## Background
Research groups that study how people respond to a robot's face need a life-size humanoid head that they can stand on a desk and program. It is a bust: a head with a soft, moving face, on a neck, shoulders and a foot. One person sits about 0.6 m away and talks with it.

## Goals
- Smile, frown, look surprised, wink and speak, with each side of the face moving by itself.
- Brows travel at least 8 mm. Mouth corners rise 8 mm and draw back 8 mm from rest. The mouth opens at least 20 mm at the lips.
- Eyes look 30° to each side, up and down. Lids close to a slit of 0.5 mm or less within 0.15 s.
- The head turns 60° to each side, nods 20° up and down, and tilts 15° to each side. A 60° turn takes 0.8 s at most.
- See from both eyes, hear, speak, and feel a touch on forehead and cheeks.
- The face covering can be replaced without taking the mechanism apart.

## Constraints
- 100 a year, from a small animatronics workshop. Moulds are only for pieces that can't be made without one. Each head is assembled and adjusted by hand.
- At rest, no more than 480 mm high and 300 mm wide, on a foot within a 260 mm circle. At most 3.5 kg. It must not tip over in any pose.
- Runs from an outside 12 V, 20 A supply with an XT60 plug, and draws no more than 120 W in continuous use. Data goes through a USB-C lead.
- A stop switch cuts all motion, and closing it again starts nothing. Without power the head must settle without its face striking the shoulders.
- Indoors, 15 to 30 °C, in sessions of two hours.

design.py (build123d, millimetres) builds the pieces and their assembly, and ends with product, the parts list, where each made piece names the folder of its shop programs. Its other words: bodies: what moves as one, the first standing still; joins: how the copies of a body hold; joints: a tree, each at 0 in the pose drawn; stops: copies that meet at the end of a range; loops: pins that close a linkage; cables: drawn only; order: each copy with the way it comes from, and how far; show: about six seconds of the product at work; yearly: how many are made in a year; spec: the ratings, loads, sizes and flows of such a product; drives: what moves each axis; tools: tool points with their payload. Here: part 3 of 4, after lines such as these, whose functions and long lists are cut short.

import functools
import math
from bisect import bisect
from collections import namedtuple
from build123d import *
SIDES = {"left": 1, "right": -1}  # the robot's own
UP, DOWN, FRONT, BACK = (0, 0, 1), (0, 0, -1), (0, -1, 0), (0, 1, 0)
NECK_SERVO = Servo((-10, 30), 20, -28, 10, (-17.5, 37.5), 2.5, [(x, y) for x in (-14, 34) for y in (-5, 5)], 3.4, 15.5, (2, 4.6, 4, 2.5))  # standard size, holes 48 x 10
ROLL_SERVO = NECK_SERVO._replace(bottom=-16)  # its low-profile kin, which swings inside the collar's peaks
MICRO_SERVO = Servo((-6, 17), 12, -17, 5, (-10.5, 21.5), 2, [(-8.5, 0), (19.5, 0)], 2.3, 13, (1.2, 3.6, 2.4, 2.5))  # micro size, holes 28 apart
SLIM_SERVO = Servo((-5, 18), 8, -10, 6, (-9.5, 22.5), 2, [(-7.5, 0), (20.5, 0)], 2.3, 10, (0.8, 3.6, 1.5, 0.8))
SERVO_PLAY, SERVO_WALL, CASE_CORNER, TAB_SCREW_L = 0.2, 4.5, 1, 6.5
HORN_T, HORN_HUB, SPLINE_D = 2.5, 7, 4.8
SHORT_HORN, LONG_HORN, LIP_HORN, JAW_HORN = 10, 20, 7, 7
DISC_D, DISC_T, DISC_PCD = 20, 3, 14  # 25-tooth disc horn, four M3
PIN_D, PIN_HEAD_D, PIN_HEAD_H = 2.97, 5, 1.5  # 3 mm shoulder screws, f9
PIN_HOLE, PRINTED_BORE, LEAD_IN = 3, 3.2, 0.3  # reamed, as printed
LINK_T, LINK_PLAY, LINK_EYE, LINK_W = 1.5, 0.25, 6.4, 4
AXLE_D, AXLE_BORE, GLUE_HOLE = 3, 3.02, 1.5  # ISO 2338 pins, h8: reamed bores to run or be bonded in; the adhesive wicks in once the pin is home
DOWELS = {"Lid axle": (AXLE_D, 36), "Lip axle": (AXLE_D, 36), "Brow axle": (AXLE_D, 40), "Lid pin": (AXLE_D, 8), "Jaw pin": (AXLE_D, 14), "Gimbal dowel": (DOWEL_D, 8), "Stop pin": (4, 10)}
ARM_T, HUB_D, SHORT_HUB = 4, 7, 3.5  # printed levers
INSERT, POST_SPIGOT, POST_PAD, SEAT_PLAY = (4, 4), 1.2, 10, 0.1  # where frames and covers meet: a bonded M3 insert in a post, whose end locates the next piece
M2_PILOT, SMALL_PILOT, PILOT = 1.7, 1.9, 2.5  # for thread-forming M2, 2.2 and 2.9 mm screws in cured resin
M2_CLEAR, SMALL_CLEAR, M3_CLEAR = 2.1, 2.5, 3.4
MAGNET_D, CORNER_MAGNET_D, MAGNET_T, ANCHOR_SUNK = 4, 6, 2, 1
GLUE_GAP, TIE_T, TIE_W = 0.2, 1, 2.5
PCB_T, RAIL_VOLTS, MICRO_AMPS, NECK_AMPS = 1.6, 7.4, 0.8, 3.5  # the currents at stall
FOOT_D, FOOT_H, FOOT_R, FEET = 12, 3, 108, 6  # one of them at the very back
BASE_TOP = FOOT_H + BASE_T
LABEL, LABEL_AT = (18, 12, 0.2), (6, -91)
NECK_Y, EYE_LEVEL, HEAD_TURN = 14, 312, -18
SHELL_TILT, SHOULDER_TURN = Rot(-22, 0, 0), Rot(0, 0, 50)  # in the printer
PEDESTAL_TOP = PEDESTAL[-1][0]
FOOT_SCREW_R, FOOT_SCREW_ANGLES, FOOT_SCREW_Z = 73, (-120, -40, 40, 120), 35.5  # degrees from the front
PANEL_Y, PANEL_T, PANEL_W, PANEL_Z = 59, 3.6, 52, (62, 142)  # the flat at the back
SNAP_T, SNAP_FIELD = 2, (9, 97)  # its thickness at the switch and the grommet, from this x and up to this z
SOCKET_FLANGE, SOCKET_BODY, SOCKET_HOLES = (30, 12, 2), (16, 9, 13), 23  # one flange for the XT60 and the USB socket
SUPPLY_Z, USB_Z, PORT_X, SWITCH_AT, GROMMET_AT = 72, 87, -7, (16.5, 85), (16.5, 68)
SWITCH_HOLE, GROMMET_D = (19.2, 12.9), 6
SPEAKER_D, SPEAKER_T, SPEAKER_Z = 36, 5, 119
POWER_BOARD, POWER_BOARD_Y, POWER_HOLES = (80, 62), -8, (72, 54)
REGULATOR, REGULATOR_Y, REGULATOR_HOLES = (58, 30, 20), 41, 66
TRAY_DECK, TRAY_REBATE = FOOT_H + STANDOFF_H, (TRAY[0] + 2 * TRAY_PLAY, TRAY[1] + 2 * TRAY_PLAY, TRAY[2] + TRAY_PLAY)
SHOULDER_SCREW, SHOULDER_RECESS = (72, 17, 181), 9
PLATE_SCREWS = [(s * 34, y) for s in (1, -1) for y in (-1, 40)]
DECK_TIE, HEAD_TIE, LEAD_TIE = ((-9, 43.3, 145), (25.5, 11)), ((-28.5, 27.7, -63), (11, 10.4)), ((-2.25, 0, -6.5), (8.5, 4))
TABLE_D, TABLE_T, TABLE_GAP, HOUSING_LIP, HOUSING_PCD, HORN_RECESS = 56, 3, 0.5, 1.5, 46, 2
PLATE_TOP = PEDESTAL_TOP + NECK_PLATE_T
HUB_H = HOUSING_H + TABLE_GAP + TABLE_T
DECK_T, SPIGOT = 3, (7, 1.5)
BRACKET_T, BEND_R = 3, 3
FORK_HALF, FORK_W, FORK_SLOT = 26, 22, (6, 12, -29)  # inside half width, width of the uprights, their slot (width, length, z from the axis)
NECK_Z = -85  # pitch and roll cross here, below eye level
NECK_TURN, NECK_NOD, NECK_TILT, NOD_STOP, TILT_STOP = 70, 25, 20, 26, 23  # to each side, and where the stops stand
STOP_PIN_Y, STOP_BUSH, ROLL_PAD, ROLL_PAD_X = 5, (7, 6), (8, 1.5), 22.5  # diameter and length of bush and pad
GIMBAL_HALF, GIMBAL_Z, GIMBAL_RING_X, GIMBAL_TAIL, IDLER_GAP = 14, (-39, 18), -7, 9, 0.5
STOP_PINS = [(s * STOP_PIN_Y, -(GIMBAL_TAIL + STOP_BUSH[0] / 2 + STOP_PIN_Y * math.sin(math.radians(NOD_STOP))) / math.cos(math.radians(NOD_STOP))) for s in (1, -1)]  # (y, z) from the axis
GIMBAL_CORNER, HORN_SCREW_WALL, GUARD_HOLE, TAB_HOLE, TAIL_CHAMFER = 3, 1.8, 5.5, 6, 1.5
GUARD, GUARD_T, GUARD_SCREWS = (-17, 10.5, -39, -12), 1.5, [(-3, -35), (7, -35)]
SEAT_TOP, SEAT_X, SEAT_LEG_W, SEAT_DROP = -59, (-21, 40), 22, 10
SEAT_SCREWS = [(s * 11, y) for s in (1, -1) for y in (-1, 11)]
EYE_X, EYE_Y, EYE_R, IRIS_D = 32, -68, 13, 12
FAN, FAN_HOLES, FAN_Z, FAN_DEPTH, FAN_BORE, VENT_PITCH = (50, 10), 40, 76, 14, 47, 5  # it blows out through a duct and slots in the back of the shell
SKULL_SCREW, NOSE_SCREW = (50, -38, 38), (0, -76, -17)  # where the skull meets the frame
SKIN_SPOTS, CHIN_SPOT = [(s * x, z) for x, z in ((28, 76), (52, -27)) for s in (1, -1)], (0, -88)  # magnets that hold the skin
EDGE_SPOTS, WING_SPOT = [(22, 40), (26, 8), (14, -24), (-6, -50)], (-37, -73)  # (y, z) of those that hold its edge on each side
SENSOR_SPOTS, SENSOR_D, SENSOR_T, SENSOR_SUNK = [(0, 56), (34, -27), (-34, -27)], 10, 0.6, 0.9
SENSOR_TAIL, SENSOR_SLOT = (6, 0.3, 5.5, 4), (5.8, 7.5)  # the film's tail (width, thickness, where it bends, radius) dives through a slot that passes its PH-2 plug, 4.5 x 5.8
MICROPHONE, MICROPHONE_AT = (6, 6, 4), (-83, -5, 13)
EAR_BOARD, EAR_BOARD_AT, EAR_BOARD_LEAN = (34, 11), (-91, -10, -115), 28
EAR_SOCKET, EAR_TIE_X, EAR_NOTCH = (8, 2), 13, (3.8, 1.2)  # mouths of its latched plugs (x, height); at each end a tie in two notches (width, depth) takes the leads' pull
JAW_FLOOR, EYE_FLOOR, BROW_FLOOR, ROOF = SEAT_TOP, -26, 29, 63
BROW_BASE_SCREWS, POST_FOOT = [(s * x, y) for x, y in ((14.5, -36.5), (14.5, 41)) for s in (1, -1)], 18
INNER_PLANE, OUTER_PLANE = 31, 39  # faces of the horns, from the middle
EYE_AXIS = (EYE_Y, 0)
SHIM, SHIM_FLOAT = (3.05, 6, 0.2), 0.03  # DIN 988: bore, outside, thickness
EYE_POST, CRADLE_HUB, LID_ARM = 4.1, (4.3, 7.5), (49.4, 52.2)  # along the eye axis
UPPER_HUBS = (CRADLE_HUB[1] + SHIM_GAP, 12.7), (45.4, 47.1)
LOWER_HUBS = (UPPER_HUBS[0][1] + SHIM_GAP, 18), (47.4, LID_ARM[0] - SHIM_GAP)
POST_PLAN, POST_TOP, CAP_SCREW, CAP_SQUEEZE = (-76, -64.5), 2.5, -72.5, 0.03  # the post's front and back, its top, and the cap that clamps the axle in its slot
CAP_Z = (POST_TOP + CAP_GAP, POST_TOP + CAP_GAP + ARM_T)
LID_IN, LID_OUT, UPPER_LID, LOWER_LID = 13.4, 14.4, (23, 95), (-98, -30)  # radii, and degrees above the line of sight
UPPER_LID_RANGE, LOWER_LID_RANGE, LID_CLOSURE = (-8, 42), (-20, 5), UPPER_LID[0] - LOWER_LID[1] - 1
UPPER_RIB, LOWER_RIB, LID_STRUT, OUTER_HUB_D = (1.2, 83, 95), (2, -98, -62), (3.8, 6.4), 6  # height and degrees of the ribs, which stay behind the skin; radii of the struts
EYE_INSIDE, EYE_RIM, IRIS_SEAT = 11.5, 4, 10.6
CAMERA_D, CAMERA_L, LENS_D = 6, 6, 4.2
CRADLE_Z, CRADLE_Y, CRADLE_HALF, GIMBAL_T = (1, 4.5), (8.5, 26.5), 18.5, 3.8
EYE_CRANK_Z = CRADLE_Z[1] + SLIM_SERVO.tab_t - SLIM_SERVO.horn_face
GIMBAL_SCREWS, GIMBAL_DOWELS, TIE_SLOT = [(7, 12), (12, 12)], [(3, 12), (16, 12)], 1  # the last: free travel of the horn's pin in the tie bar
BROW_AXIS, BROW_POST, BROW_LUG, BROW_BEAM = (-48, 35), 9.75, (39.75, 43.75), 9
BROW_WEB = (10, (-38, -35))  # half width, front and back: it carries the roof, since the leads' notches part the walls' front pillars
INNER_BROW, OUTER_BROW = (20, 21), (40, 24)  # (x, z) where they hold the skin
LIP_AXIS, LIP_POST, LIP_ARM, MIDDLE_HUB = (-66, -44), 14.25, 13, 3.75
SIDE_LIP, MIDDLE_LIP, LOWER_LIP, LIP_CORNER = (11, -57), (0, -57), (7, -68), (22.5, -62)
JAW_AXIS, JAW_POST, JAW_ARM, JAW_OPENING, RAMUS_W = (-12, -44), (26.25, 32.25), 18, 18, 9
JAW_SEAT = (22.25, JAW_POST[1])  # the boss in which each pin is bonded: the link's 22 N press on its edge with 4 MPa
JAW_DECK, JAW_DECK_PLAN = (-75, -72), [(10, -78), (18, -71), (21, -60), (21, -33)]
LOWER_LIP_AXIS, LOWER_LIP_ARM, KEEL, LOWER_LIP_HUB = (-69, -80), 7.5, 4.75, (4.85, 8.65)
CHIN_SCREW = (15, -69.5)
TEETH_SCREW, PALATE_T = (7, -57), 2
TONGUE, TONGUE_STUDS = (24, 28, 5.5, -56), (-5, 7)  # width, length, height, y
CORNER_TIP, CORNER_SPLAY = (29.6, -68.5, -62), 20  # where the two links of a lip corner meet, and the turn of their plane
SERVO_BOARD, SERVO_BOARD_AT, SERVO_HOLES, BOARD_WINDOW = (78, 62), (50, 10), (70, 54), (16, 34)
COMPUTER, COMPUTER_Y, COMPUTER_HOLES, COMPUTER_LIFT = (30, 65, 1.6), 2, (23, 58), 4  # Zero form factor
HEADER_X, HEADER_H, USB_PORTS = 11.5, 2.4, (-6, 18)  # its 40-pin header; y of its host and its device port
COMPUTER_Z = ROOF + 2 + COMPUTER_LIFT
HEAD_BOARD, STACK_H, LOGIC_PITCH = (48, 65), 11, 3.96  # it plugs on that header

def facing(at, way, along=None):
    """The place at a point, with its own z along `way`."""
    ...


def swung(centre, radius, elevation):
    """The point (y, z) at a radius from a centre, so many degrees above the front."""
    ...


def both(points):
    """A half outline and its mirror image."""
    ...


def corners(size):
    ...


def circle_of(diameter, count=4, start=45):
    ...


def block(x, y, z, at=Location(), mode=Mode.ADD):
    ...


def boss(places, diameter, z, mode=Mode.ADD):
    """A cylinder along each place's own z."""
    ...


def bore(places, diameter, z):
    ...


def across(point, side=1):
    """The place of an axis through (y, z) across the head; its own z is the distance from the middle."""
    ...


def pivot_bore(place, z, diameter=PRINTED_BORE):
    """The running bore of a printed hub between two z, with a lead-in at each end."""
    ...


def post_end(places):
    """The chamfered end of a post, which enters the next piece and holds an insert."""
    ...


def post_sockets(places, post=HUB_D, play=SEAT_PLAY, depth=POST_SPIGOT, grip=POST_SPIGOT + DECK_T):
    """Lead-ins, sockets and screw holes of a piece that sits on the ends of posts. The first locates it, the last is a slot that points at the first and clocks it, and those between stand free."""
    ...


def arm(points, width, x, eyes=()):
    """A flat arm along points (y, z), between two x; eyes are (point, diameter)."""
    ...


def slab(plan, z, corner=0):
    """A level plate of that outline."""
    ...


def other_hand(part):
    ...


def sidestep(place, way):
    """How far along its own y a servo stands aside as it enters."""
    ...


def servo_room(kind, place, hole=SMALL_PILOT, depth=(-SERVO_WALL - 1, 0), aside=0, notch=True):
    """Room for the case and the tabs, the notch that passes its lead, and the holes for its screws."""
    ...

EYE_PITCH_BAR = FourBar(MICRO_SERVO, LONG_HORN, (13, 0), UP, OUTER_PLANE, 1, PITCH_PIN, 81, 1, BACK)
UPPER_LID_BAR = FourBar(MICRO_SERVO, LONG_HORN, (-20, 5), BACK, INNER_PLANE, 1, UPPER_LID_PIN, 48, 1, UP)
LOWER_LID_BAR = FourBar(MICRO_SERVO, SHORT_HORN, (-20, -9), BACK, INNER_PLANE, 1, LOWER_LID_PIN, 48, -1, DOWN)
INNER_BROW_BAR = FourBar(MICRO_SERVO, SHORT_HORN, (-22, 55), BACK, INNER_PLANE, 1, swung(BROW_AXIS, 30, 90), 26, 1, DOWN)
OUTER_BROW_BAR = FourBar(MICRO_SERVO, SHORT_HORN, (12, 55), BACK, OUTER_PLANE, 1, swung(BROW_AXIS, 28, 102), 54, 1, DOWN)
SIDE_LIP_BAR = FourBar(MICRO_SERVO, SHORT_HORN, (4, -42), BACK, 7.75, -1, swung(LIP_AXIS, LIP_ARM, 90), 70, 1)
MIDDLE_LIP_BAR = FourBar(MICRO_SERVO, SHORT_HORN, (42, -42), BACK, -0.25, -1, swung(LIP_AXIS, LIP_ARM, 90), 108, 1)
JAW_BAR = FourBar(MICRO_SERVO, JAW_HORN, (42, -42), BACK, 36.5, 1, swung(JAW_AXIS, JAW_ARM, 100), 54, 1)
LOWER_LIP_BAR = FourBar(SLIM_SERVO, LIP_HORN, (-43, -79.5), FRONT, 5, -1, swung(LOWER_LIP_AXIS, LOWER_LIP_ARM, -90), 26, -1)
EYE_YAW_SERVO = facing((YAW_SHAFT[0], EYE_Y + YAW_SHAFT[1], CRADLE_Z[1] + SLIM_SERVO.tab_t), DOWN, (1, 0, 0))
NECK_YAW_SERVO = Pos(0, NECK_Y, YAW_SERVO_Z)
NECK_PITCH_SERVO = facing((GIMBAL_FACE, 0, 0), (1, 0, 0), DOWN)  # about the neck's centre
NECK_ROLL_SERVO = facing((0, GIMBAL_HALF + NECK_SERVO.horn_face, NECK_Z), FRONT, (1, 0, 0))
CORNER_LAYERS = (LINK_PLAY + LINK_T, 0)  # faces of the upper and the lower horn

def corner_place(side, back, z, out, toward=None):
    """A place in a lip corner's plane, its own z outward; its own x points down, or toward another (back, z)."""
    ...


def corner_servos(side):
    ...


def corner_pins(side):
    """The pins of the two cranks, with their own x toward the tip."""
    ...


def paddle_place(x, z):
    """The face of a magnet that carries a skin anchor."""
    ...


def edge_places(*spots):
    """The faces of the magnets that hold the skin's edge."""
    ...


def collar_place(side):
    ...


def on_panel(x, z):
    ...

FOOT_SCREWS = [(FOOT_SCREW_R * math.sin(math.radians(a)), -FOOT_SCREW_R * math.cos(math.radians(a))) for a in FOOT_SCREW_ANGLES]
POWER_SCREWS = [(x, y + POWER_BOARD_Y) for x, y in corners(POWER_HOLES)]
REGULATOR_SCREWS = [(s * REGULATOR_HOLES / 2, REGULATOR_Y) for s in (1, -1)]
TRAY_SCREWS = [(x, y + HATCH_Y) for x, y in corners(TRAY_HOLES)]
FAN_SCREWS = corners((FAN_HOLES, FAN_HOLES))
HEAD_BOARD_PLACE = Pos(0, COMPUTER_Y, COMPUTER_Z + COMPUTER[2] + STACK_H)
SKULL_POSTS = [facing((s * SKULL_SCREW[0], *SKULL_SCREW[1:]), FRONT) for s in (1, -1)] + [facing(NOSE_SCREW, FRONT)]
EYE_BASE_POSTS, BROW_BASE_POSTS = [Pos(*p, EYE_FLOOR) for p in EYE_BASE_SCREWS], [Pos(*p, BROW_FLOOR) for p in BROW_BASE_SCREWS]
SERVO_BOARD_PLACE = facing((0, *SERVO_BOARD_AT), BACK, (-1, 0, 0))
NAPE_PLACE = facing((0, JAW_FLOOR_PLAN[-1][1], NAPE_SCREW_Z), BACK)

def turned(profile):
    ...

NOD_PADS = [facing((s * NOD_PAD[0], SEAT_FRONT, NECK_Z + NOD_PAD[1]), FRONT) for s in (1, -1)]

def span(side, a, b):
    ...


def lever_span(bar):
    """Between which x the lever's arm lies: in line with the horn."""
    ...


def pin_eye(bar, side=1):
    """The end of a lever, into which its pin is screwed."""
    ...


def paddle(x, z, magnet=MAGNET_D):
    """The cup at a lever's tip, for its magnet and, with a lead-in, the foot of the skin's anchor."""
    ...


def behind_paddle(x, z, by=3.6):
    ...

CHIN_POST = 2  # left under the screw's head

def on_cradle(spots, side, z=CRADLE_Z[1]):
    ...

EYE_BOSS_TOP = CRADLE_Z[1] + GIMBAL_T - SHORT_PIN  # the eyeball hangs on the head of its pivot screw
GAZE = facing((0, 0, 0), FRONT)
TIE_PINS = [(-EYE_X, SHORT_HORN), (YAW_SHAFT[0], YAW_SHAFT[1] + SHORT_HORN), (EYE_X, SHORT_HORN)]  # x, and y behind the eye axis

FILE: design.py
def make_eye_tie_bar():
    """Pinned to both eyeballs; the servo's pin runs in a slot, and pushes it sideways only."""
    (left, near), (middle, far), _ = TIE_PINS
    back, eye = near + 4.5, LINK_EYE / 2
    with BuildPart() as bar:
        with BuildSketch() as outline:
            Polygon((left - 2, near), (left + 2, near), (left + 2, back), (-left - 2, back), (-left - 2, near), (2 - left, near), (2 - left, back + LINK_W),
                    (middle + 6, back + LINK_W), (middle + 2, far), (middle - 2, far), (middle - 6, back + LINK_W), (left - 2, back + LINK_W), align=None)
            fillet([v for v in outline.vertices() if near < v.Y < far], 1)
            with Locations(*TIE_PINS[::2]):
                Circle(eye)
            with Locations(TIE_PINS[1]):
                SlotCenterToCenter(TIE_SLOT, LINK_EYE, rotation=90)
                SlotCenterToCenter(TIE_SLOT, PIN_HOLE, rotation=90, mode=Mode.SUBTRACT)
        extrude(amount=LINK_T, dir=UP)
        bore([Pos(*p) for p in TIE_PINS[::2]], PIN_HOLE, (0, LINK_T))
    return bar.part


def lid(hubs, sector, rib, bar):
    """A left lid: a sector of a spherical shell between two hubs, with a rib along its hidden edge and a lug for its link."""
    (inner, outer), (low, high), root = hubs, LID_STRUT, max(rib[1:], key=abs) - math.copysign(6, rib[1])
    with BuildPart() as part:
        for (start, end), outside in ((sector, LID_OUT), (rib[1:], LID_OUT + rib[0])):
            with BuildSketch(Plane((0, *EYE_AXIS), (1, 0, 0), (0, -math.sin(math.radians(end)), -math.cos(math.radians(end))))):
                with Locations((EYE_X, 0)):
                    Circle(outside)
                with Locations((inner[0], 0)):
                    Rectangle(outer[1] - inner[0], high, align=Align.MIN)
                    Rectangle(outer[1] - inner[0], 2 * outside, align=Align.MIN, mode=Mode.INTERSECT)
                with Locations((EYE_X, 0)):
                    Circle(LID_IN, mode=Mode.SUBTRACT)
                with Locations((inner[1], 0)):
                    Rectangle(outer[0] - inner[1], low, align=Align.MIN, mode=Mode.SUBTRACT)
            revolve(axis=Axis((0, *EYE_AXIS), (1, 0, 0)), revolution_arc=end - start)
        boss([across(EYE_AXIS)], HUB_D, inner)
        boss([across(EYE_AXIS)], OUTER_HUB_D, outer)
        arm([swung(EYE_AXIS, LID_OUT + 1.7, root), bar.pin], 4.8, lever_span(bar))
        for hub in hubs:
            pivot_bore(across(EYE_AXIS), hub, AXLE_BORE)
        pin_eye(bar)
    return part.part


def make_left_upper_lid():
    return lid(UPPER_HUBS, UPPER_LID, UPPER_RIB, UPPER_LID_BAR)


def make_left_lower_lid():
    return lid(LOWER_HUBS, LOWER_LID, LOWER_RIB, LOWER_LID_BAR)


def make_right_upper_lid():
    return other_hand(make_left_upper_lid())


def make_right_lower_lid():
    return other_hand(make_left_lower_lid())


# ================================================================ brow module
COMPUTER_SCREWS = [(x, y + COMPUTER_Y) for x, y in corners(COMPUTER_HOLES)]


def make_brow_base():
    floor = (BROW_FLOOR, BROW_FLOOR + DECK_T)
    inner, outer = (plane - MICRO_SERVO.horn_face for plane in (INNER_PLANE, OUTER_PLANE))
    rear, lug_y, beam = BROW_BASE_SCREWS[-1][1] + 3.5, SKULL_SCREW[1], (BROW_FLOOR, BROW_FLOOR + BROW_BEAM)
    web, web_y = BROW_WEB
    with BuildPart() as base:
        slab(both([(inner, -41), (inner, -4), (outer, 0), (outer, 35), (inner, rear)]), floor)
        slab(both([(web, web_y[0]), (web, -33), (inner, -33), (inner, -4), (outer, 0), (outer, 35)]), (ROOF, ROOF + 2))
        block((-web, web), web_y, (beam[1], ROOF))
        block((-inner, inner), (-41, lug_y + 7), beam)
        arm([BROW_AXIS, (-40, floor[1] + 0.5)], 6.5, (-BROW_POST, BROW_POST), [(BROW_AXIS, HUB_D)])
        for side in (1, -1):
            block(span(side, inner - SERVO_WALL, inner), (-33, 0.3), (floor[1], ROOF))
            block(span(side, outer - SERVO_WALL, outer), (0.5, 35), (floor[1], ROOF))
            block(span(side, inner, SKULL_SCREW[0]), (lug_y, lug_y + 7), beam)
            arm([BROW_AXIS, (lug_y + 3.5, sum(beam) / 2)], 6.5, span(side, *BROW_LUG), [(BROW_AXIS, HUB_D)])
        boss(SKULL_POSTS[:2], HUB_D + 1, (-8, 0))
        boss([Pos(*p, ROOF) for p in COMPUTER_SCREWS], 5.5, (0, 2 + COMPUTER_LIFT))
        for side in (1, -1):
            for bar in (INNER_BROW_BAR, OUTER_BROW_BAR):
                servo_room(MICRO_SERVO, bar.servo(side), aside=bar.aside(side))
            pivot_bore(across(BROW_AXIS, side), BROW_LUG, AXLE_BORE)
        pivot_bore(across(BROW_AXIS), (-BROW_POST, BROW_POST))
        post_end(SKULL_POSTS[:2])
        block((-9, 9), (-26, 34), floor, mode=Mode.SUBTRACT)
        block((-7, 7), (-20, 26), (ROOF, ROOF + 2), mode=Mode.SUBTRACT)
        boss(BROW_BASE_POSTS[:2], POST_PAD, (0, BROW_BEAM))
        boss(BROW_BASE_POSTS[2:], POST_PAD, (0, POST_SPIGOT + DECK_T))
        post_sockets(BROW_BASE_POSTS, grip=BROW_BEAM)
        bore([Pos(*p, ROOF) for p in COMPUTER_SCREWS], SMALL_PILOT, (0, 2 + COMPUTER_LIFT))
    return base.part


def brow_lever(hub, spot, bar, plane):
    knee, x = (behind_paddle(*spot, 8)[0], 32), (plane - ARM_T / 2, plane + ARM_T / 2)
    with BuildPart() as lever:
        boss([across(BROW_AXIS)], HUB_D, hub)
        arm([BROW_AXIS, bar.pin], 5.5, lever_span(bar))
        arm([BROW_AXIS, knee], 5.5, x)
        arm([knee, (behind_paddle(*spot)[0], spot[1] + 2)], 3.6, x)
        paddle(*spot)
        pivot_bore(across(BROW_AXIS), hub)
        pin_eye(bar)
    return lever.part


def make_left_inner_brow_lever():
    return brow_lever((BROW_POST + LINK_PLAY, INNER_PLANE), INNER_BROW, INNER_BROW_BAR, INNER_BROW[0])


def make_left_outer_brow_lever():
    return brow_lever((INNER_PLANE + LINK_PLAY, BROW_LUG[0] - LINK_PLAY), OUTER_BROW, OUTER_BROW_BAR, OUTER_PLANE - ARM_T / 2)


def make_right_inner_brow_lever():
    return other_hand(make_left_inner_brow_lever())


def make_right_outer_brow_lever():
    return other_hand(make_left_outer_brow_lever())


# ================================================================ boards
def board(size, holes=None, hole_d=2.7, window=None, thickness=PCB_T):
    with BuildPart() as plate:
        with BuildSketch():
            RectangleRounded(*size, 2)
            if window:
                RectangleRounded(*window, 3, mode=Mode.SUBTRACT)
            if holes:
                with Locations(*corners(holes)):
                    Circle(hole_d / 2, mode=Mode.SUBTRACT)
        extrude(amount=thickness)
    return plate.part


def make_servo_board():
    return board(SERVO_BOARD, SERVO_HOLES, window=BOARD_WINDOW)


def make_power_board():
    return board(POWER_BOARD, POWER_HOLES, 3.2)


def make_head_board():
    return board(HEAD_BOARD, COMPUTER_HOLES)


def make_ear_board():
    width, depth = EAR_NOTCH
    with BuildPart() as plate:
        add(board(EAR_BOARD))
        with BuildSketch():
            with Locations(*corners((2 * EAR_TIE_X, EAR_BOARD[1]))):
                RectangleRounded(width, 2 * depth, 0.6)
        extrude(amount=PCB_T, mode=Mode.SUBTRACT)
    return plate.part


# ================================================================ bought pieces
def servo_case(kind, spline):
    length, width, height, lead = kind.relief
    with BuildPart() as case:
        for ends, z in ((kind.ends, (kind.bottom, kind.top)), (kind.tabs, (0, kind.tab_t))):
            with BuildSketch(Plane.XY.offset(z[0])):
                with Locations((sum(ends) / 2, 0)):
                    RectangleRounded(ends[1] - ends[0], kind.width - (0.4 if ends == kind.tabs else 0), CASE_CORNER)
            extrude(amount=z[1] - z[0])
        block((-length, 0), (-width / 2, width / 2), (-height / 2, height / 2), Pos(kind.ends[0], 0, kind.bottom + lead))
        boss([Pos()], min(kind.width - 0.6, 13), (kind.top - 1, kind.horn_face - HORN_T - 1.5))
        bore([Pos()], spline + 0.1, (kind.top - 4, kind.horn_face))
        bore([Pos(*p) for p in kind.holes], kind.hole_d, (0, kind.tab_t))
    return case.part


def servo_horn(kind, radius):
    """The output shaft with its clamped aluminium arm."""
    z = (kind.horn_face - HORN_T, kind.horn_face)
    with BuildPart() as horn:
        boss([Pos()], SPLINE_D, (kind.top - 3.9, z[0]))
        boss([Pos()], HORN_HUB, (z[0] - 1.3, z[1]))
        block((0, radius), (-2.3, 2.3), z)
        boss([Pos(radius, 0)], 5, z)
        bore([Pos(radius, 0)], 2, z)
        bore([Pos()], 3.6, (z[1] - 0.6, z[1]))
    return horn.part


def make_neck_servo():
    return servo_case(NECK_SERVO, 6)


def make_roll_servo():
    return servo_case(ROLL_SERVO, 6)


def make_micro_servo():
    return servo_case(MICRO_SERVO, SPLINE_D)


def make_slim_servo():
    return servo_case(SLIM_SERVO, SPLINE_D)


def make_disc_horn():
    z = (NECK_SERVO.horn_face - DISC_T, NECK_SERVO.horn_face)
    with BuildPart() as horn:
        boss([Pos()], 6, (NECK_SERVO.top - 3.9, z[0]))
        boss([Pos()], 9, (z[0] - 0.8, z[0]))
        boss([Pos()], DISC_D, z)
        bore([Pos(*p) for p in circle_of(DISC_PCD)], 3, z)
    return horn.part


def make_short_horn():
    return servo_horn(MICRO_SERVO, SHORT_HORN)


def make_long_horn():
    return servo_horn(MICRO_SERVO, LONG_HORN)


def make_jaw_horn():
    return servo_horn(MICRO_SERVO, JAW_HORN)


def make_eye_horn():
    return servo_horn(SLIM_SERVO, SHORT_HORN)


def make_lip_horn():
    return servo_horn(SLIM_SERVO, LIP_HORN)


def make_shoulder_screw(shoulder, thread_d, thread_l, d=PIN_D, head_d=PIN_HEAD_D, head_h=PIN_HEAD_H, key=1.5):
    """z = 0 where the shoulder seats."""
    with BuildPart() as screw:
        turned([(0, -thread_l), (thread_d / 2 - 0.25, -thread_l), (thread_d / 2, 0.25 - thread_l), (thread_d / 2, 0), (d / 2, 0), (d / 2, shoulder),
                (head_d / 2, shoulder), (head_d / 2, shoulder + head_h), (0, shoulder + head_h)])
        with BuildSketch(Plane.XY.offset(shoulder + head_h)):
            RegularPolygon(key / 2, 6, major_radius=False)
        extrude(amount=-1.1, mode=Mode.SUBTRACT)
    return screw.part


def make_dowel(d, length):  # ISO 2338
    r, edge = d / 2, d / 10
    with BuildPart() as dowel:
        turned([(0, 0), (r - edge, 0), (r, edge), (r, length - edge), (r - edge, length), (0, length)])
    return dowel.part


def make_screw(d, length, head_d, head_h, point=0.0, key=None):
    """A button or pan head screw; z = 0 under the head. With a key it has a hexagon socket, without one a cross recess."""
    tip = [(0.1 * d, -length), (d / 2, point - length)] if point else [(0.38 * d, -length), (d / 2, 0.12 * d - length)]
    rim = 0.15 if key else 0.5
    with BuildPart() as screw:
        with BuildSketch(Plane.XZ):
            with BuildLine():
                Polyline((0.25 * head_d, head_h), (0, head_h), (0, -length), *tip, (d / 2, 0), (head_d / 2, 0), (head_d / 2, rim * head_h))
                RadiusArc((head_d / 2, rim * head_h), (0.25 * head_d, head_h), -0.5 * head_d)
            make_face()
        revolve(axis=Axis.Z)
        recess(head_h, 0.6 * head_h, d, key)
    return screw.part


def recess(top, depth, d, key=None):
    with BuildSketch(Plane.XY.offset(top)) as drive:
        if key:
            RegularPolygon(key / 2, 6, major_radius=False)
        else:
            Rectangle(d, 0.25 * d)
            Rectangle(0.25 * d, d)
    extrude(drive.sketch, -depth, mode=Mode.SUBTRACT)


def make_button_screw(length):  # ISO 7380, M3
    return make_screw(3, length, 5.7, 1.65, key=2)


def make_small_tapping_screw(length):
    return make_screw(2.2, length, 4.2, 1.83, 1.76)


def make_tapping_screw(length):
    return make_screw(2.9, length, 5.5, 2.41, 2.32)


def make_wood_screw(d, length):
    with BuildPart() as screw:
        turned([(0, -length), (0.15, -length), (d / 2, 1.2 * d - length), (d / 2, -d / 2), (d, 0), (0, 0)])
        recess(0, 0.45 * d, d)
    return screw.part


def make_ring(inside, outside, z):
    with BuildPart() as part:
        boss([Pos()], outside, z)
        if inside:
            bore([Pos()], inside, z)
    return part.part


def make_inner_ring(bearing):
    return make_ring(bearing[0], bearing[3], (0, bearing[2]))


def make_outer_ring(bearing):
    return make_ring(bearing[3] + 0.2, bearing[1], (0, bearing[2]))


def make_foot(diameter, height):
    with BuildPart() as foot:
        turned([(0, 0), (diameter / 2, 0), (0.42 * diameter, -height), (0, -height)])
    return foot.part


def make_box(size, corner=0.5):
    """A small bought unit about its middle."""
    with BuildPart() as unit:
        with BuildSketch(Plane.XY.offset(-size[2] / 2)):
            RectangleRounded(*size[:2], corner)
        extrude(amount=size[2])
    return unit.part


def make_microphone():
    with BuildPart() as microphone:
        Box(*MICROPHONE)
        bore([Pos(0, 0, MICROPHONE[2] / 2)], 2, (-1, 0))
    return microphone.part


def make_touch_sensor():
    """A round film with its flat tail."""
    width, thick, bend, radius = SENSOR_TAIL
    with BuildPart() as sensor:
        boss([Pos()], SENSOR_D, (0, SENSOR_T))
        block((0, bend), (-width / 2, width / 2), (0, thick))
        with BuildSketch(Plane.XZ):
            with Locations((bend, -radius)):
                Circle(radius + thick)
                Circle(radius, mode=Mode.SUBTRACT)
                Rectangle(2 * radius, 2 * radius, align=Align.MIN, mode=Mode.INTERSECT)
        extrude(amount=width / 2, both=True)
    return sensor.part


def make_camera():
    with BuildPart() as camera:
        boss([Pos()], CAMERA_D, (IRIS_SEAT - CAMERA_L, IRIS_SEAT))
        boss([Pos()], LENS_D, (IRIS_SEAT, EYE_R - 0.3))
    return camera.part


def make_computer():  # the header's pins are left out
    with BuildPart() as computer:
        add(board(COMPUTER[:2], COMPUTER_HOLES))
        block((-7, 7), (-9, 7), (COMPUTER[2], COMPUTER[2] + 5))
        block((HEADER_X - 2.5, HEADER_X + 2.5), (-25, 25), (COMPUTER[2], COMPUTER[2] + HEADER_H))
        for y in USB_PORTS:
            block((-15, -8.5), (y - 4.5, y + 4.5), (COMPUTER[2], COMPUTER[2] + 3.2))
    return computer.part


def make_fan():
    """z = 0 on its outlet face."""
    size, thick = FAN
    with BuildPart() as fan:
        with BuildSketch():
            RectangleRounded(size, size, 4)
            Circle(FAN_BORE / 2, mode=Mode.SUBTRACT)
        extrude(amount=-thick)
        boss([Pos()], 22, (1 - thick, 0))
        for turn in (45, 135):
            block((-size / 2, size / 2), (-1, 1), (-1.5, 0), Rot(0, 0, turn))
        for k in range(7):  # blades
            block((10, FAN_BORE / 2 - 1.5), (-4.5, 4.5), (-0.4, 0.4), Rot(0, 0, 360 * k / 7) * Pos(0, 0, -5.5) * Rot(35, 0, 0))
        bore([Pos(*p) for p in FAN_SCREWS], M3_CLEAR, (-thick, 0))
    return fan.part


def make_regulator():
    length, width, height = REGULATOR
    with BuildPart() as regulator:
        block((-length / 2, length / 2), (-width / 2, width / 2), (0, height))
        block((-REGULATOR_HOLES / 2 - 4, REGULATOR_HOLES / 2 + 4), (-6, 6), (0, 2))
        for y in range(-10, 11, 5):
            block((-length / 2, length / 2), (y - 1.5, y + 1.5), (height - 5, height), mode=Mode.SUBTRACT)
        bore([Pos(s * REGULATOR_HOLES / 2, 0) for s in (1, -1)], M3_CLEAR, (0, 2))
    return regulator.part


def make_speaker():
    with BuildPart() as speaker:
        turned([(0, -1.5), (4, -1.5), (SPEAKER_D / 2 - 2, -0.5), (SPEAKER_D / 2 - 2, 0), (SPEAKER_D / 2, 0), (SPEAKER_D / 2, -2), (9, -3), (9, -SPEAKER_T), (0, -SPEAKER_T)])
    return speaker.part


def make_socket(mouth):
    with BuildPart() as socket:
        with BuildSketch():
            RectangleRounded(*SOCKET_FLANGE[:2], 3)
        extrude(amount=SOCKET_FLANGE[2])
        block((-SOCKET_BODY[0] / 2, SOCKET_BODY[0] / 2), (-SOCKET_BODY[1] / 2, SOCKET_BODY[1] / 2), (-SOCKET_BODY[2], 0))
        with BuildSketch(Plane.XY.offset(SOCKET_FLANGE[2])):
            SlotOverall(*mouth)
        extrude(amount=-7, mode=Mode.SUBTRACT)
        bore([Pos(s * SOCKET_HOLES / 2, 0) for s in (1, -1)], SMALL_CLEAR, (0, SOCKET_FLANGE[2]))
    return socket.part


def make_switch():
    with BuildPart() as switch:
        block((-9.5, 9.5), (-6.35, 6.35), (-11, 0))
        block((-10.5, 10.5), (-7.5, 7.5), (0, 2))
        with BuildSketch(Plane.XZ):
            Polygon((-8, 2), (8, 2), (8, 5), (0, 3.2), (-8, 3), align=None)
        extrude(amount=5, both=True)
        for x in (-3.5, 3.5):
            block((x - 0.4, x + 0.4), (-2.4, 2.4), (-17, -11))
    return switch.part


def make_grommet():
    with BuildPart() as grommet:
        turned([(2, 1), (4, 1), (4, 0), (GROMMET_D / 2, 0), (GROMMET_D / 2, -SNAP_T), (3.5, -SNAP_T), (GROMMET_D / 2, -SNAP_T - 1), (2, -SNAP_T - 1)])
    return grommet.part


def make_cable_tie(size, corner=1):
    with BuildPart() as tie:
        with BuildSketch(Plane.XY.offset(-TIE_W / 2)):
            RectangleRounded(size[0] + 2 * TIE_T, size[1] + 2 * TIE_T, corner + TIE_T)
            RectangleRounded(*size, corner, mode=Mode.SUBTRACT)
        extrude(amount=TIE_W)
        block((-size[0] / 2 - 3.5, -size[0] / 2 - 0.2), (-1.8, 1.8), (-2.2, 2.2))
    return tie.part


# ================================================================ where each copy goes, on which body, in which order
IN_HEAD = Location((0, NECK_Y, EYE_LEVEL), (0, 0, HEAD_TURN))
IN_NECK = IN_HEAD * Pos(0, 0, NECK_Z)
PLACES, BODIES, JOINS, JOINTS, LOOPS, DRIVES, SKIN_MAGNETS, EDGE_MAGNETS = {}, {"stand": []}, [], [], [], [], [], []
MICRO_TORQUE, NECK_TORQUE, ROLL_TORQUE, RATED_SHARE, SERVO_SPEED, NECK_SPEED = 0.45, 3.4, 3.1, 0.4, 500, 120  # N m at stall, the share that they hold for good, degrees a second


def point(place):
    return [round(v, 3) for v in place.position]


def heading(place, way=UP):
    """A direction given in a place's own axes."""
    return [round(v, 5) for v in (Location((0, 0, 0), place.orientation) * Pos(*way)).position]


def copy(piece, body, place):
    PLACES.setdefault(piece, []).append(place)
    BODIES.setdefault(body, []).append(name := f"{piece}-{len(PLACES[piece])}")
    return name


def step(steps, names, place, *moves):
    """They go in along these moves, given from their place outward in the place's own axes."""
    steps.append({"put": names, "path": [heading(place, m) for m in moves]} if moves else {"put": names})


def put(steps, piece, body, place, *moves, axes=None):
    step(steps, [name := copy(piece, body, place)], axes or place, *moves)
    return name


def fasten(steps, piece, body, places, travel=30):
    """Screws, magnets and the like, which go in along their own axes."""
    names = [copy(piece, body, p) for p in places]
    for way in dict.fromkeys(tuple(heading(p)) for p in places):
        steps.append({"put": [n for n, p in zip(names, places) if tuple(heading(p)) == way], "from": list(way), "travel": travel})
    return names


def fit(steps, name, built, place, *moves):
    """A group that was built aside."""
    steps.append({"group": name, "steps": built})
    step(steps, ["@" + name], place, *moves)


def join(names, to, how):
    JOINS.extend([n, to, how] for n in names)


def hinge(name, on, place, limits=None, moves=None):
    JOINTS.append({"name": name, "type": "hinge", "on": on, "moves": moves or name, "at": point(place), "axis": heading(place), **({"range": list(limits)} if limits else {})})


def loop(a, b, place, **kind):
    LOOPS.append({"between": [a, b], "at": point(place), "axis": heading(place), **kind})


def drive(joint, unit, gain=1.0, torque=MICRO_TORQUE, speed=SERVO_SPEED):
    DRIVES.append({"joint": joint, "by": unit, "rated": round(RATED_SHARE * torque * gain, 2), "peak": round(torque * gain, 2), "speed": round(speed / gain), "brake": False})


SERVO_PIECES = {(MICRO_SERVO.width, SHORT_HORN): ("Micro servo", "Short horn"), (MICRO_SERVO.width, LONG_HORN): ("Micro servo", "Long horn"), (MICRO_SERVO.width, JAW_HORN): ("Micro servo", "Jaw horn"),
                (SLIM_SERVO.width, SHORT_HORN): ("Slim servo", "Eye horn"), (SLIM_SERVO.width, LIP_HORN): ("Slim servo", "Lip horn")}
LINK_PIECES = {INNER_BROW_BAR.length: "Short link", UPPER_LID_BAR.length: "Lid link", JAW_BAR.length: "Long link", SIDE_LIP_BAR.length: "Side lip link",
               EYE_PITCH_BAR.length: "Pitch link", MIDDLE_LIP_BAR.length: "Middle lip link"}


def face_servo(steps, kind, radius, body, horn_body, place, pin, *moves):
    """A servo with its horn toward the pin."""
    case, horn = SERVO_PIECES[kind.width, radius]
    toward = (place.inverse() * pin).position
    unit = [copy(case, body, place), copy(horn, horn_body, place * Rot(0, 0, math.degrees(math.atan2(toward.Y, toward.X))))]
    step(steps, unit, place, *moves)
    return unit


def tab_screws(steps, kind, body, place, behind=False):
    """From behind, the one at the shaft's end is brought in past the servo's lead."""
    holes = [place * Pos(*p) * (Rot(180, 0, 0) if behind else Pos(0, 0, kind.tab_t)) for p in kind.holes]
    if behind:
        put(steps, "Servo screw", body, holes.pop(0), (0, 0, TAB_SCREW_L + 0.1), (-kind.relief[0], 0, 0), (0, 0, 15))
    fasten(steps, "Servo screw", body, holes, 20)


def four_bar(steps, name, bar, side, on="head", lever=None):
    """Servo, link and pins that move the lever of joint `name`. One that faces inward is built aside with its lever. The names of servo and horn come back."""
    servo, horn, link = IN_HEAD * bar.servo(side), name + " horn", name + " link"
    toward = (0, bar.pin[0] - bar.crank()[0], bar.pin[1] - bar.crank()[1])
    crank, pin = (IN_HEAD * facing((side * bar.face, *p), bar.way(side), toward) for p in (bar.crank(), bar.pin))
    if lever:
        unit = face_servo(steps, bar.kind, bar.horn, on, horn, servo, crank)
    else:
        moves = [(0, bar.aside(side), 0), (0, 0, 50)] if bar.entry else [(0, 8 * sidestep(servo, UP), 0)]  # through a window, or down between posts
        unit = face_servo(steps, bar.kind, bar.horn, on, horn, servo, crank, *moves)
        tab_screws(steps, bar.kind, on, servo)
    moves = [(0, 0, 30)] if bar.face != INNER_PLANE else [(0, 0, 1), (0, 8 * sidestep(crank, UP if bar.hand > 0 else DOWN), 0)]  # the inner ones, past the outer levers
    put(steps, LINK_PIECES[bar.length], link, crank * Pos(0, 0, LINK_PLAY), *moves)
    fasten(steps, "Horn pin", horn, [crank])
    if lever:
        lever()
    fasten(steps, "Lever pin", name, [pin])
    hinge(horn, on, servo)
    hinge(link, horn, crank)
    loop(link, name, pin)
    return unit


def gain(bar, axis):
    """The lever's torque over the servo's, as drawn."""
    along = Vector(*bar.pin) - Vector(*bar.crank())
    return abs((Vector(*bar.pin) - Vector(*axis)).cross(along).Z / (Vector(*bar.crank()) - Vector(*bar.shaft)).cross(along).Z)


def magnet(steps, body, carrier, place, piece="Magnet", among=SKIN_MAGNETS):
    """A magnet glued in its carrier, where it will catch an anchor of the skin."""
    name, = fasten(steps, piece, body, [IN_HEAD * place * Pos(0, 0, -MAGNET_T)], 10)
    join([name], carrier, "glue")
    among.append((name, body, IN_HEAD * place))


def inserts(steps, frame, places, spigot=POST_SPIGOT):
    join(fasten(steps, "Insert", "head", [IN_HEAD * p * Pos(0, 0, spigot) for p in places], 10), frame, "glue")


def post_screws(steps, places, travel):
    fasten(steps, "Screw M3 x 8", "head", [IN_HEAD * p * Pos(0, 0, POST_SPIGOT + DECK_T) for p in places], travel)

def dowels(steps, piece, body, places, end, travel=20):
    """Pins that go in down their places' own z, until their outer ends stand at `end`."""
    return fasten(steps, piece, body, [IN_HEAD * p * Pos(0, 0, end - DOWELS[piece][1]) for p in places], travel)


def idler(steps, place, inner_body, outer_body, bracket, travel=20):
    rings = [copy("Idler inner ring", inner_body, place), copy("Idler outer ring", outer_body, place)]
    step(steps, rings, place, (0, 0, travel))
    join(rings[1:], bracket, "press")
    return rings[0]


def tie(steps, piece, body, place, post):
    """A cable tie round the leads and a post."""
    steps.append({"put": [name := copy(piece, body, place)], "in_place": "tied"})
    join([name], post, "tie")


def neck_servo(steps, case, horn, body, horn_body, place, *moves):
    step(steps, unit := [copy(case, body, place), copy(horn, horn_body, place)], place, *moves)
    return unit


def build_stand(steps):
    base = put(steps, "Base", "stand", Pos(0, 0, FOOT_H))
    feet = [copy("Foot", "stand", Pos(*p, FOOT_H)) for p in circle_of(2 * FOOT_R, FEET, 90)]
    step(steps, feet, Pos(), (0, 0, -10))
    join(feet + [put(steps, "Label", "stand", Pos(*LABEL_AT, BASE_TOP + LABEL[2] / 2), (0, 0, 10))], base, "glue")

    pedestal = put(column := [], "Pedestal", "stand", Pos())
    join([put(column, "Speaker", "stand", on_panel(0, SPEAKER_Z) * Pos(0, 0, 1.2 - PANEL_T), (0, -15, 0), (0, 0, -130), axes=Pos())], pedestal, "glue")
    for piece, z in (("Supply socket", SUPPLY_Z), ("USB socket", USB_Z)):
        put(column, piece, "stand", on_panel(PORT_X, z), (0, 0, 40))
        fasten(column, "Servo screw", "stand", [on_panel(PORT_X, z) * Pos(s * SOCKET_HOLES / 2, 0, SOCKET_FLANGE[2]) for s in (1, -1)])
    join([put(column, "Stop switch", "stand", on_panel(*SWITCH_AT) * Rot(0, 0, 90), (0, 0, 45))], pedestal, "snap")
    put(column, "Grommet", "stand", on_panel(*GROMMET_AT), (0, 0, 30))
    tie(column, "Lead tie", "stand", on_panel(*GROMMET_AT) * Pos(LEAD_TIE[0]), pedestal)
    fit(steps, "column", column, Pos(), (0, 0, 60))
    fasten(steps, "Foot screw", "stand", [Pos(*p, FOOT_SCREW_Z) for p in FOOT_SCREWS])

    yaw, tabs = NECK_YAW_SERVO * Rot(0, 0, HEAD_TURN), [NECK_YAW_SERVO * Pos(*p) for p in NECK_SERVO.holes]
    put(steps, "Servo deck", "stand", Pos(), (0, 0, 20))
    step(steps, unit := [copy("Neck servo", "stand", NECK_YAW_SERVO), copy("Disc horn", "neck fork", yaw)], Pos(), (0, 0, 60))
    fasten(steps, "Frame screw", "stand", [p * Pos(0, 0, NECK_SERVO.tab_t) for p in tabs])
    seat = Pos(0, NECK_Y, PLATE_TOP)
    put(turntable := [], "Bearing housing", "stand", seat)
    step(turntable, rings := [copy("Yaw inner ring", "neck fork", seat), copy("Yaw outer ring", "stand", seat)], seat, (0, 0, -20))
    hub = put(turntable, "Yaw hub", "neck fork", seat * Rot(0, 0, HEAD_TURN), (0, 0, 25))
    join(rings[:1], hub, "press")
    put(turntable, "Neck plate", "stand", Pos(0, 0, PEDESTAL_TOP), (0, 0, -20))
    fasten(turntable, "Screw M3 x 8", "stand", [facing((x, y + NECK_Y, PEDESTAL_TOP), DOWN) for x, y in circle_of(HOUSING_PCD)])
    fit(steps, "turntable", turntable, Pos(), (0, 0, 30))
    fasten(steps, "Deck screw", "stand", [Pos(*p, PLATE_TOP) for p in PLATE_SCREWS])
    put(steps, "Shoulder plate", "stand", SHOULDER_TURN.inverse(), (0, 0, 90))
    fasten(steps, "Collar screw", "stand", [collar_place(s) for s in (1, -1)])
    fasten(steps, "Screw M3 x 16", "stand", [Pos(s * SHOULDER_SCREW[0], SHOULDER_SCREW[1], SHOULDER_SCREW[2] - 1) for s in (1, -1)])

    table = seat * Rot(0, 0, HEAD_TURN) * Pos(0, 0, HUB_H)
    fork = put(steps, "Neck fork", "neck fork", table, (0, 0, 40))
    fasten(steps, "Screw M3 x 16", "neck fork", [table * Pos(*p, BRACKET_T) for p in circle_of(DISC_PCD)], 60)
    idler(steps, IN_NECK * facing((-FORK_HALF, 0, 0), (-1, 0, 0)), "neck gimbal", "neck fork", fork)
    stops = [IN_NECK * across(p, -1) * Pos(0, 0, FORK_HALF + BRACKET_T - DOWELS["Stop pin"][1]) for p in STOP_PINS]
    pins = fasten(steps, "Stop pin", "neck fork", stops)
    join(pins, fork, "press")
    for pin, place in zip(pins, stops):
        join([put(steps, "Stop bush", "neck fork", place * Pos(0, 0, 0.5), (0, 0, -12))], pin, "glue")
    hinge("neck yaw", "stand", seat, (-NECK_TURN - HEAD_TURN, NECK_TURN - HEAD_TURN), "neck fork")
    drive("neck yaw", unit, 1, NECK_TORQUE, NECK_SPEED)


def build_tray(steps):
    """It goes in last, once every lead hangs out of the hatch and is plugged into it."""
    tray = put(built := [], "Tray", "stand", Pos(0, 0, FOOT_H))
    join(fasten(built, "Standoff", "stand", [Pos(*p, FOOT_H) for p in POWER_SCREWS + REGULATOR_SCREWS]), tray, "press")
    for piece, y, screws, grip in (("Power board", POWER_BOARD_Y, POWER_SCREWS, PCB_T), ("Regulator", REGULATOR_Y, REGULATOR_SCREWS, 2)):
        put(built, piece, "stand", Pos(0, y, TRAY_DECK), (0, 0, 30))
        fasten(built, "Screw M3 x 6", "stand", [Pos(*p, TRAY_DECK + grip) for p in screws])
    fit(steps, "tray", built, Pos(), (0, 0, -60))
    fasten(steps, "Tray screw", "stand", [facing((*p, FOOT_H), DOWN) for p in TRAY_SCREWS])


def build_neck(steps):
    front = IN_NECK * facing((0, -GIMBAL_HALF, 0), FRONT, (1, 0, 0))
    put(steps, "Neck gimbal", "neck gimbal", IN_NECK)
    roll = neck_servo(steps, "Roll servo", "Roll horn", "head", "neck gimbal", IN_HEAD * NECK_ROLL_SERVO, (0, 0, -40))
    fasten(steps, "Screw M3 x 5", "neck gimbal", [front * Pos(*p, HORN_SCREW_WALL - 2 * GIMBAL_HALF) for p in circle_of(DISC_PCD)], 45)
    pitch = neck_servo(steps, "Neck servo", "Disc horn", "neck gimbal", "neck fork", IN_NECK * NECK_PITCH_SERVO, (0, 0, 70))
    fasten(steps, "Screw M3 x 6", "neck gimbal", [IN_NECK * NECK_PITCH_SERVO * Pos(*p, NECK_SERVO.tab_t) for p in NECK_SERVO.holes], 40)
    put(steps, "Gimbal guard", "neck gimbal", front, (0, 0, 20))
    fasten(steps, "Screw M3 x 5", "neck gimbal", [front * Pos(*p, GUARD_T) for p in GUARD_SCREWS])
    seat = put(built := [], "Neck seat", "head", IN_HEAD)
    idler(built, front * Pos(0, 0, IDLER_GAP), "neck gimbal", "head", seat)
    pads = [copy("Roll pad", "head", IN_HEAD * Pos(s * ROLL_PAD_X, 0, SEAT_TOP - BRACKET_T)) for s in (1, -1)]
    step(built, pads, Pos(), (0, 0, -10))
    join(pads, seat, "glue")
    step(built, pads := [copy("Nod pad", "head", IN_HEAD * place) for place in NOD_PADS], IN_HEAD, (0, 10, 0))
    join(pads, seat, "glue")
    fit(steps, "seat", built, Pos(), (0, 0, 50))
    fasten(steps, "Idler screw", "neck gimbal", [front])  # first, as the pilot for the other four
    fasten(steps, "Screw M3 x 6", "head", [IN_HEAD * NECK_ROLL_SERVO * Pos(*p) * Rot(180, 0, 0) for p in NECK_SERVO.holes], 40)
    hinge("neck pitch", "neck fork", IN_NECK * across((0, 0)), (-NECK_NOD, NECK_NOD), "neck gimbal")
    hinge("neck roll", "neck gimbal", IN_NECK * facing((0, 0, 0), BACK), (-NECK_TILT, NECK_TILT), "head")
    drive("neck pitch", pitch, 1, NECK_TORQUE, NECK_SPEED)
    drive("neck roll", roll, 1, ROLL_TORQUE, NECK_SPEED)


def inward_lever(steps, name, bar, side, piece, spot, axis, limits, on, *moves):
    """A lip lever with its link and servo, built aside and set in as one."""
    built = []

    def lever():
        magnet(built, name, put(built, piece, name, IN_HEAD, (side * 30, 0, 0)), paddle_place(side * spot[0], spot[1]))

    hinge(name, on, IN_HEAD * across(axis), limits)
    drive(name, four_bar(built, name, bar, side, on, lever), gain(bar, axis))
    fit(steps, name, built, IN_HEAD, *moves)
    tab_screws(steps, bar.kind, on, IN_HEAD * bar.servo(side), behind=True)


def build_mouth(steps):
    base = put(steps, "Jaw base", "head", IN_HEAD, (0, 0, 30))
    inserts(steps, base, EYE_BASE_POSTS)
    inserts(steps, base, [NAPE_PLACE], 0)
    fasten(steps, "Screw M3 x 6", "head", [IN_HEAD * Pos(*p, JAW_FLOOR + DECK_T) for p in SEAT_SCREWS], 40)
    put(steps, "Upper teeth", "head", IN_HEAD, (0, -40, 0))
    fasten(steps, "Servo screw", "head", [IN_HEAD * Pos(s * TEETH_SCREW[0], TEETH_SCREW[1], JAW_FLOOR + DECK_T + PALATE_T) for s in (1, -1)])
    inward_lever(steps, "middle upper lip", MIDDLE_LIP_BAR, 1, "Middle lip lever", MIDDLE_LIP, LIP_AXIS, (-14, 0), "head", (0, 0, 50))
    for hand, side in SIDES.items():
        inward_lever(steps, f"{hand} upper lip", SIDE_LIP_BAR, side, f"{hand.title()} lip lever", SIDE_LIP, LIP_AXIS, (-14, 0), "head", (0, 0, 50))
    join(dowels(steps, "Lip axle", "head", [across(LIP_AXIS)], DOWELS["Lip axle"][1] / 2, 70), base, "glue")

    hinge("jaw", "head", IN_HEAD * across(JAW_AXIS), (0, JAW_OPENING))
    jaw = put(built := [], "Jaw", "jaw", IN_HEAD)
    for hand, side in SIDES.items():
        inward_lever(built, f"{hand} lower lip", LOWER_LIP_BAR, side, f"{hand.title()} lower lip lever", LOWER_LIP, LOWER_LIP_AXIS, (0, 16), "jaw", (0, 0, -30))
        fasten(built, "Pivot screw", "jaw", [IN_HEAD * across(LOWER_LIP_AXIS, side) * Pos(0, 0, KEEL)], 40)
    put(built, "Lower teeth", "jaw", IN_HEAD, (0, 0, 20))
    chin = put(built, "Chin cup", "jaw", IN_HEAD, (0, 0, -30))
    fasten(built, "Long screw", "jaw", [IN_HEAD * facing((s * CHIN_SCREW[0], CHIN_SCREW[1], JAW_DECK[0] - CHIN_POST), DOWN) for s in (1, -1)])
    magnet(built, "jaw", chin, paddle_place(*CHIN_SPOT))
    for place in edge_places(WING_SPOT):
        magnet(built, "jaw", chin, place, among=EDGE_MAGNETS)
    join([put(built, "Tongue", "jaw", IN_HEAD * Pos(0, TONGUE[3], JAW_DECK[1]), (0, 0, 20))], jaw, "snap")
    fit(steps, "jaw", built, IN_HEAD, (0, -50, -50))
    join(dowels(steps, "Jaw pin", "head", [across(JAW_AXIS, s) for s in (1, -1)], JAW_SEAT[0] + DOWELS["Jaw pin"][1]), base, "glue")
    drive("jaw", four_bar(steps, "jaw", JAW_BAR, -1), gain(JAW_BAR, JAW_AXIS))

    tip = (0, CORNER_TIP[2])
    for hand, side in SIDES.items():  # each lip corner is the tip of a five-bar linkage: one crank lifts it, the other draws it back
        lift, draw, link, lever = (f"{hand} corner {part}" for part in ("lift", "draw", "link", "lever"))
        pins = [IN_HEAD * pin for pin in corner_pins(side)]
        for name, servo, pin, limits in zip((draw, lift), corner_servos(side)[::-1], pins[::-1], ((-35, 44), (-28, 28))):
            drive(name, face_servo(steps, MICRO_SERVO, LONG_HORN, "head", name, IN_HEAD * servo, pin, (0, sidestep(servo, FRONT), 0), (0, 0, 50)))
            tab_screws(steps, MICRO_SERVO, "head", IN_HEAD * servo)
            hinge(name, "head", IN_HEAD * servo * (Rot(180, 0, 0) if side < 0 else Pos()), limits)
        carrier = put(built := [], f"{hand.title()} corner paddle", lever, IN_HEAD)
        magnet(built, lever, carrier, paddle_place(side * LIP_CORNER[0], LIP_CORNER[1]), "Corner magnet")
        put(built, "Corner lever", lever, pins[1] * Pos(0, 0, LINK_PLAY), (0, 0, 20))
        put(built, "Corner link", link, pins[0] * Pos(0, 0, LINK_PLAY), (0, 0, 20))
        fasten(built, "Corner pin", lever, [IN_HEAD * corner_place(side, *tip, CORNER_LAYERS[0])])
        fit(steps, lever, built, pins[1], (0, 0, 40))
        fasten(steps, "Horn pin", draw, pins[1:])
        fasten(steps, "Horn pin", lift, pins[:1])
        hinge(link, lift, pins[0])
        hinge(lever, draw, pins[1])
        loop(link, lever, IN_HEAD * corner_place(side, *tip, CORNER_LAYERS[0]))


def shim(steps, side, after, move):
    """It lies on the eye axis, outside the hub that ends at `after`."""
    put(steps, "Lid shim", "head", IN_HEAD * across(EYE_AXIS, side) * Pos(0, 0, after + SHIM_FLOAT / 2), move, axes=IN_HEAD)


def build_eye_pair(steps):
    """Cradle, axle, lids, eyeballs and their yaw drive, which go into the eye base as one."""
    cradle = put(steps, "Eye cradle", "eye pitch", IN_HEAD)
    hinge("eye pitch", "head", IN_HEAD * across(EYE_AXIS), (-35, 35))
    axle, = dowels(steps, "Lid axle", "head", [across(EYE_AXIS)], DOWELS["Lid axle"][1] / 2, 50)
    for hand, side in SIDES.items():
        for part, limits, after, moves in (("upper", UPPER_LID_RANGE, CRADLE_HUB[1], [(side * 30, 0, 0)]), ("lower", LOWER_LID_RANGE, UPPER_HUBS[0][1], [(side * 6, 0, 0), (0, 0, -30)])):
            shim(steps, side, after, (side * 15, 0, 0))
            put(steps, f"{hand.title()} {part} lid", f"{hand} {part} lid", IN_HEAD, *moves)
            hinge(f"{hand} {part} lid", "head", IN_HEAD * across(EYE_AXIS), limits)
        eye, centre = f"{hand} eye", IN_HEAD * Pos(side * EYE_X, *EYE_AXIS)
        ball = put(built := [], "Eyeball", eye, centre)
        join([put(built, "Camera", eye, centre * GAZE, (0, 0, 20)), put(built, "Iris", eye, centre * GAZE, (0, 0, 10))], ball, "glue")
        put(built, f"{hand.title()} eye gimbal", "eye pitch", IN_HEAD, (0, 25, 0))
        fasten(built, "Pivot screw", eye, [centre * Pos(0, 0, EYE_BOSS_TOP)])
        fit(steps, eye, built, IN_HEAD, (0, 45, 0))
        join(dowels(steps, "Gimbal dowel", "eye pitch", on_cradle(GIMBAL_DOWELS, side), GIMBAL_T), cradle, "press")
        fasten(steps, "Long screw", "eye pitch", [IN_HEAD * p * Pos(0, 0, GIMBAL_T) for p in on_cradle(GIMBAL_SCREWS, side)])
        hinge(eye, "eye pitch", IN_HEAD * Pos(side * EYE_X, EYE_Y, CRADLE_Z[1]))
    right, middle, left = (IN_HEAD * facing((x, EYE_Y + back, EYE_CRANK_Z), DOWN) for x, back in TIE_PINS)
    drive("eye yaw", face_servo(steps, SLIM_SERVO, SHORT_HORN, "eye pitch", "eye yaw", IN_HEAD * EYE_YAW_SERVO, middle, (0, 0, -40)))
    tab_screws(steps, SLIM_SERVO, "eye pitch", IN_HEAD * EYE_YAW_SERVO, behind=True)
    put(steps, "Eye tie bar", "tie bar", IN_HEAD * Pos(0, EYE_Y, EYE_CRANK_Z - LINK_PLAY - LINK_T), (0, 0, -3), (0, 40, 0))
    for piece, body, pin in (("Lever pin", "right eye", right), ("Lever pin", "left eye", left), ("Horn pin", "eye yaw", middle)):
        fasten(steps, piece, body, [pin], 40)
    hinge("eye yaw", "eye pitch", IN_HEAD * EYE_YAW_SERVO * Rot(180, 0, 0), (-35, 35))
    hinge("tie bar", "right eye", right)
    loop("tie bar", "left eye", left)
    loop("tie bar", "eye yaw", middle, type="slot", along=heading(IN_HEAD, BACK))
    return axle


def build_eyes(steps):
    base = put(steps, "Eye base", "head", IN_HEAD)
    inserts(steps, base, [*BROW_BASE_POSTS, SKULL_POSTS[-1]])
    axle = build_eye_pair(pair := [])
    fit(steps, "eye pair", pair, IN_HEAD, (0, 0, 60))
    for side in (1, -1):
        shim(steps, side, LOWER_HUBS[1][1], (0, -20, 0))
    join(dowels(steps, "Lid pin", "head", [across(EYE_AXIS, s) for s in (1, -1)], UPPER_HUBS[1][0] + DOWELS["Lid pin"][1]), base, "glue")
    join([axle], put(steps, "Axle cap", "head", IN_HEAD, (0, 0, 20)), "clamp")
    fasten(steps, "Long screw", "head", [IN_HEAD * Pos(0, CAP_SCREW, CAP_Z[1])])
    for hand, side in SIDES.items():
        for part, bar in (("lower", LOWER_LID_BAR), ("upper", UPPER_LID_BAR)):
            drive(f"{hand} {part} lid", four_bar(steps, f"{hand} {part} lid", bar, side), gain(bar, EYE_AXIS))
    drive("eye pitch", four_bar(steps, "eye pitch", EYE_PITCH_BAR, -1), gain(EYE_PITCH_BAR, EYE_AXIS))


def build_brows(steps):
    base = put(steps, "Brow base", "head", IN_HEAD)
    inserts(steps, base, SKULL_POSTS[:2])
    for hand, side in SIDES.items():
        levers = {f"{hand} inner brow": (INNER_BROW, INNER_BROW_BAR), f"{hand} outer brow": (OUTER_BROW, OUTER_BROW_BAR)}
        carriers = [put(steps, f"{name.capitalize()} lever", name, IN_HEAD, (0, -30, 0)) for name in levers]
        join(dowels(steps, "Brow axle", "head", [across(BROW_AXIS, side)], BROW_LUG[1], 50), base, "glue")
        for carrier, (name, (spot, bar)) in zip(carriers, levers.items()):
            magnet(steps, name, carrier, paddle_place(side * spot[0], spot[1]))
            hinge(name, "head", IN_HEAD * across(BROW_AXIS), (-8, 8))
            drive(name, four_bar(steps, name, bar, side), gain(bar, BROW_AXIS))


def build_head(steps):
    build_neck(steps)
    build_mouth(steps)
    build_eyes(eyes := [])
    fit(steps, "eye module", eyes, IN_HEAD, (0, 0, 40))
    post_screws(steps, EYE_BASE_POSTS, 70)
    build_brows(brows := [])
    fit(steps, "brow module", brows, IN_HEAD, (0, 0, 40))
    fasten(steps, "Screw M3 x 12", "head", [IN_HEAD * p * Pos(0, 0, BROW_BEAM) for p in BROW_BASE_POSTS[:2]], 50)
    post_screws(steps, BROW_BASE_POSTS[2:], 50)
    put(steps, "Computer", "head", IN_HEAD * Pos(0, COMPUTER_Y, COMPUTER_Z), (0, 0, 20))
    fasten(steps, "Board spacer", "head", [IN_HEAD * Pos(*p, COMPUTER_Z + COMPUTER[2]) for p in COMPUTER_SCREWS])
    put(steps, "Head board", "head", IN_HEAD * HEAD_BOARD_PLACE, (0, 0, 20))
    fasten(steps, "Stack screw", "head", [IN_HEAD * HEAD_BOARD_PLACE * Pos(*p, PCB_T) for p in corners(COMPUTER_HOLES)])
    put(steps, "Servo board", "head", IN_HEAD * SERVO_BOARD_PLACE, (0, 0, 30))
    fasten(steps, "Servo screw", "head", [IN_HEAD * SERVO_BOARD_PLACE * Pos(*p, PCB_T) for p in corners(SERVO_HOLES)])
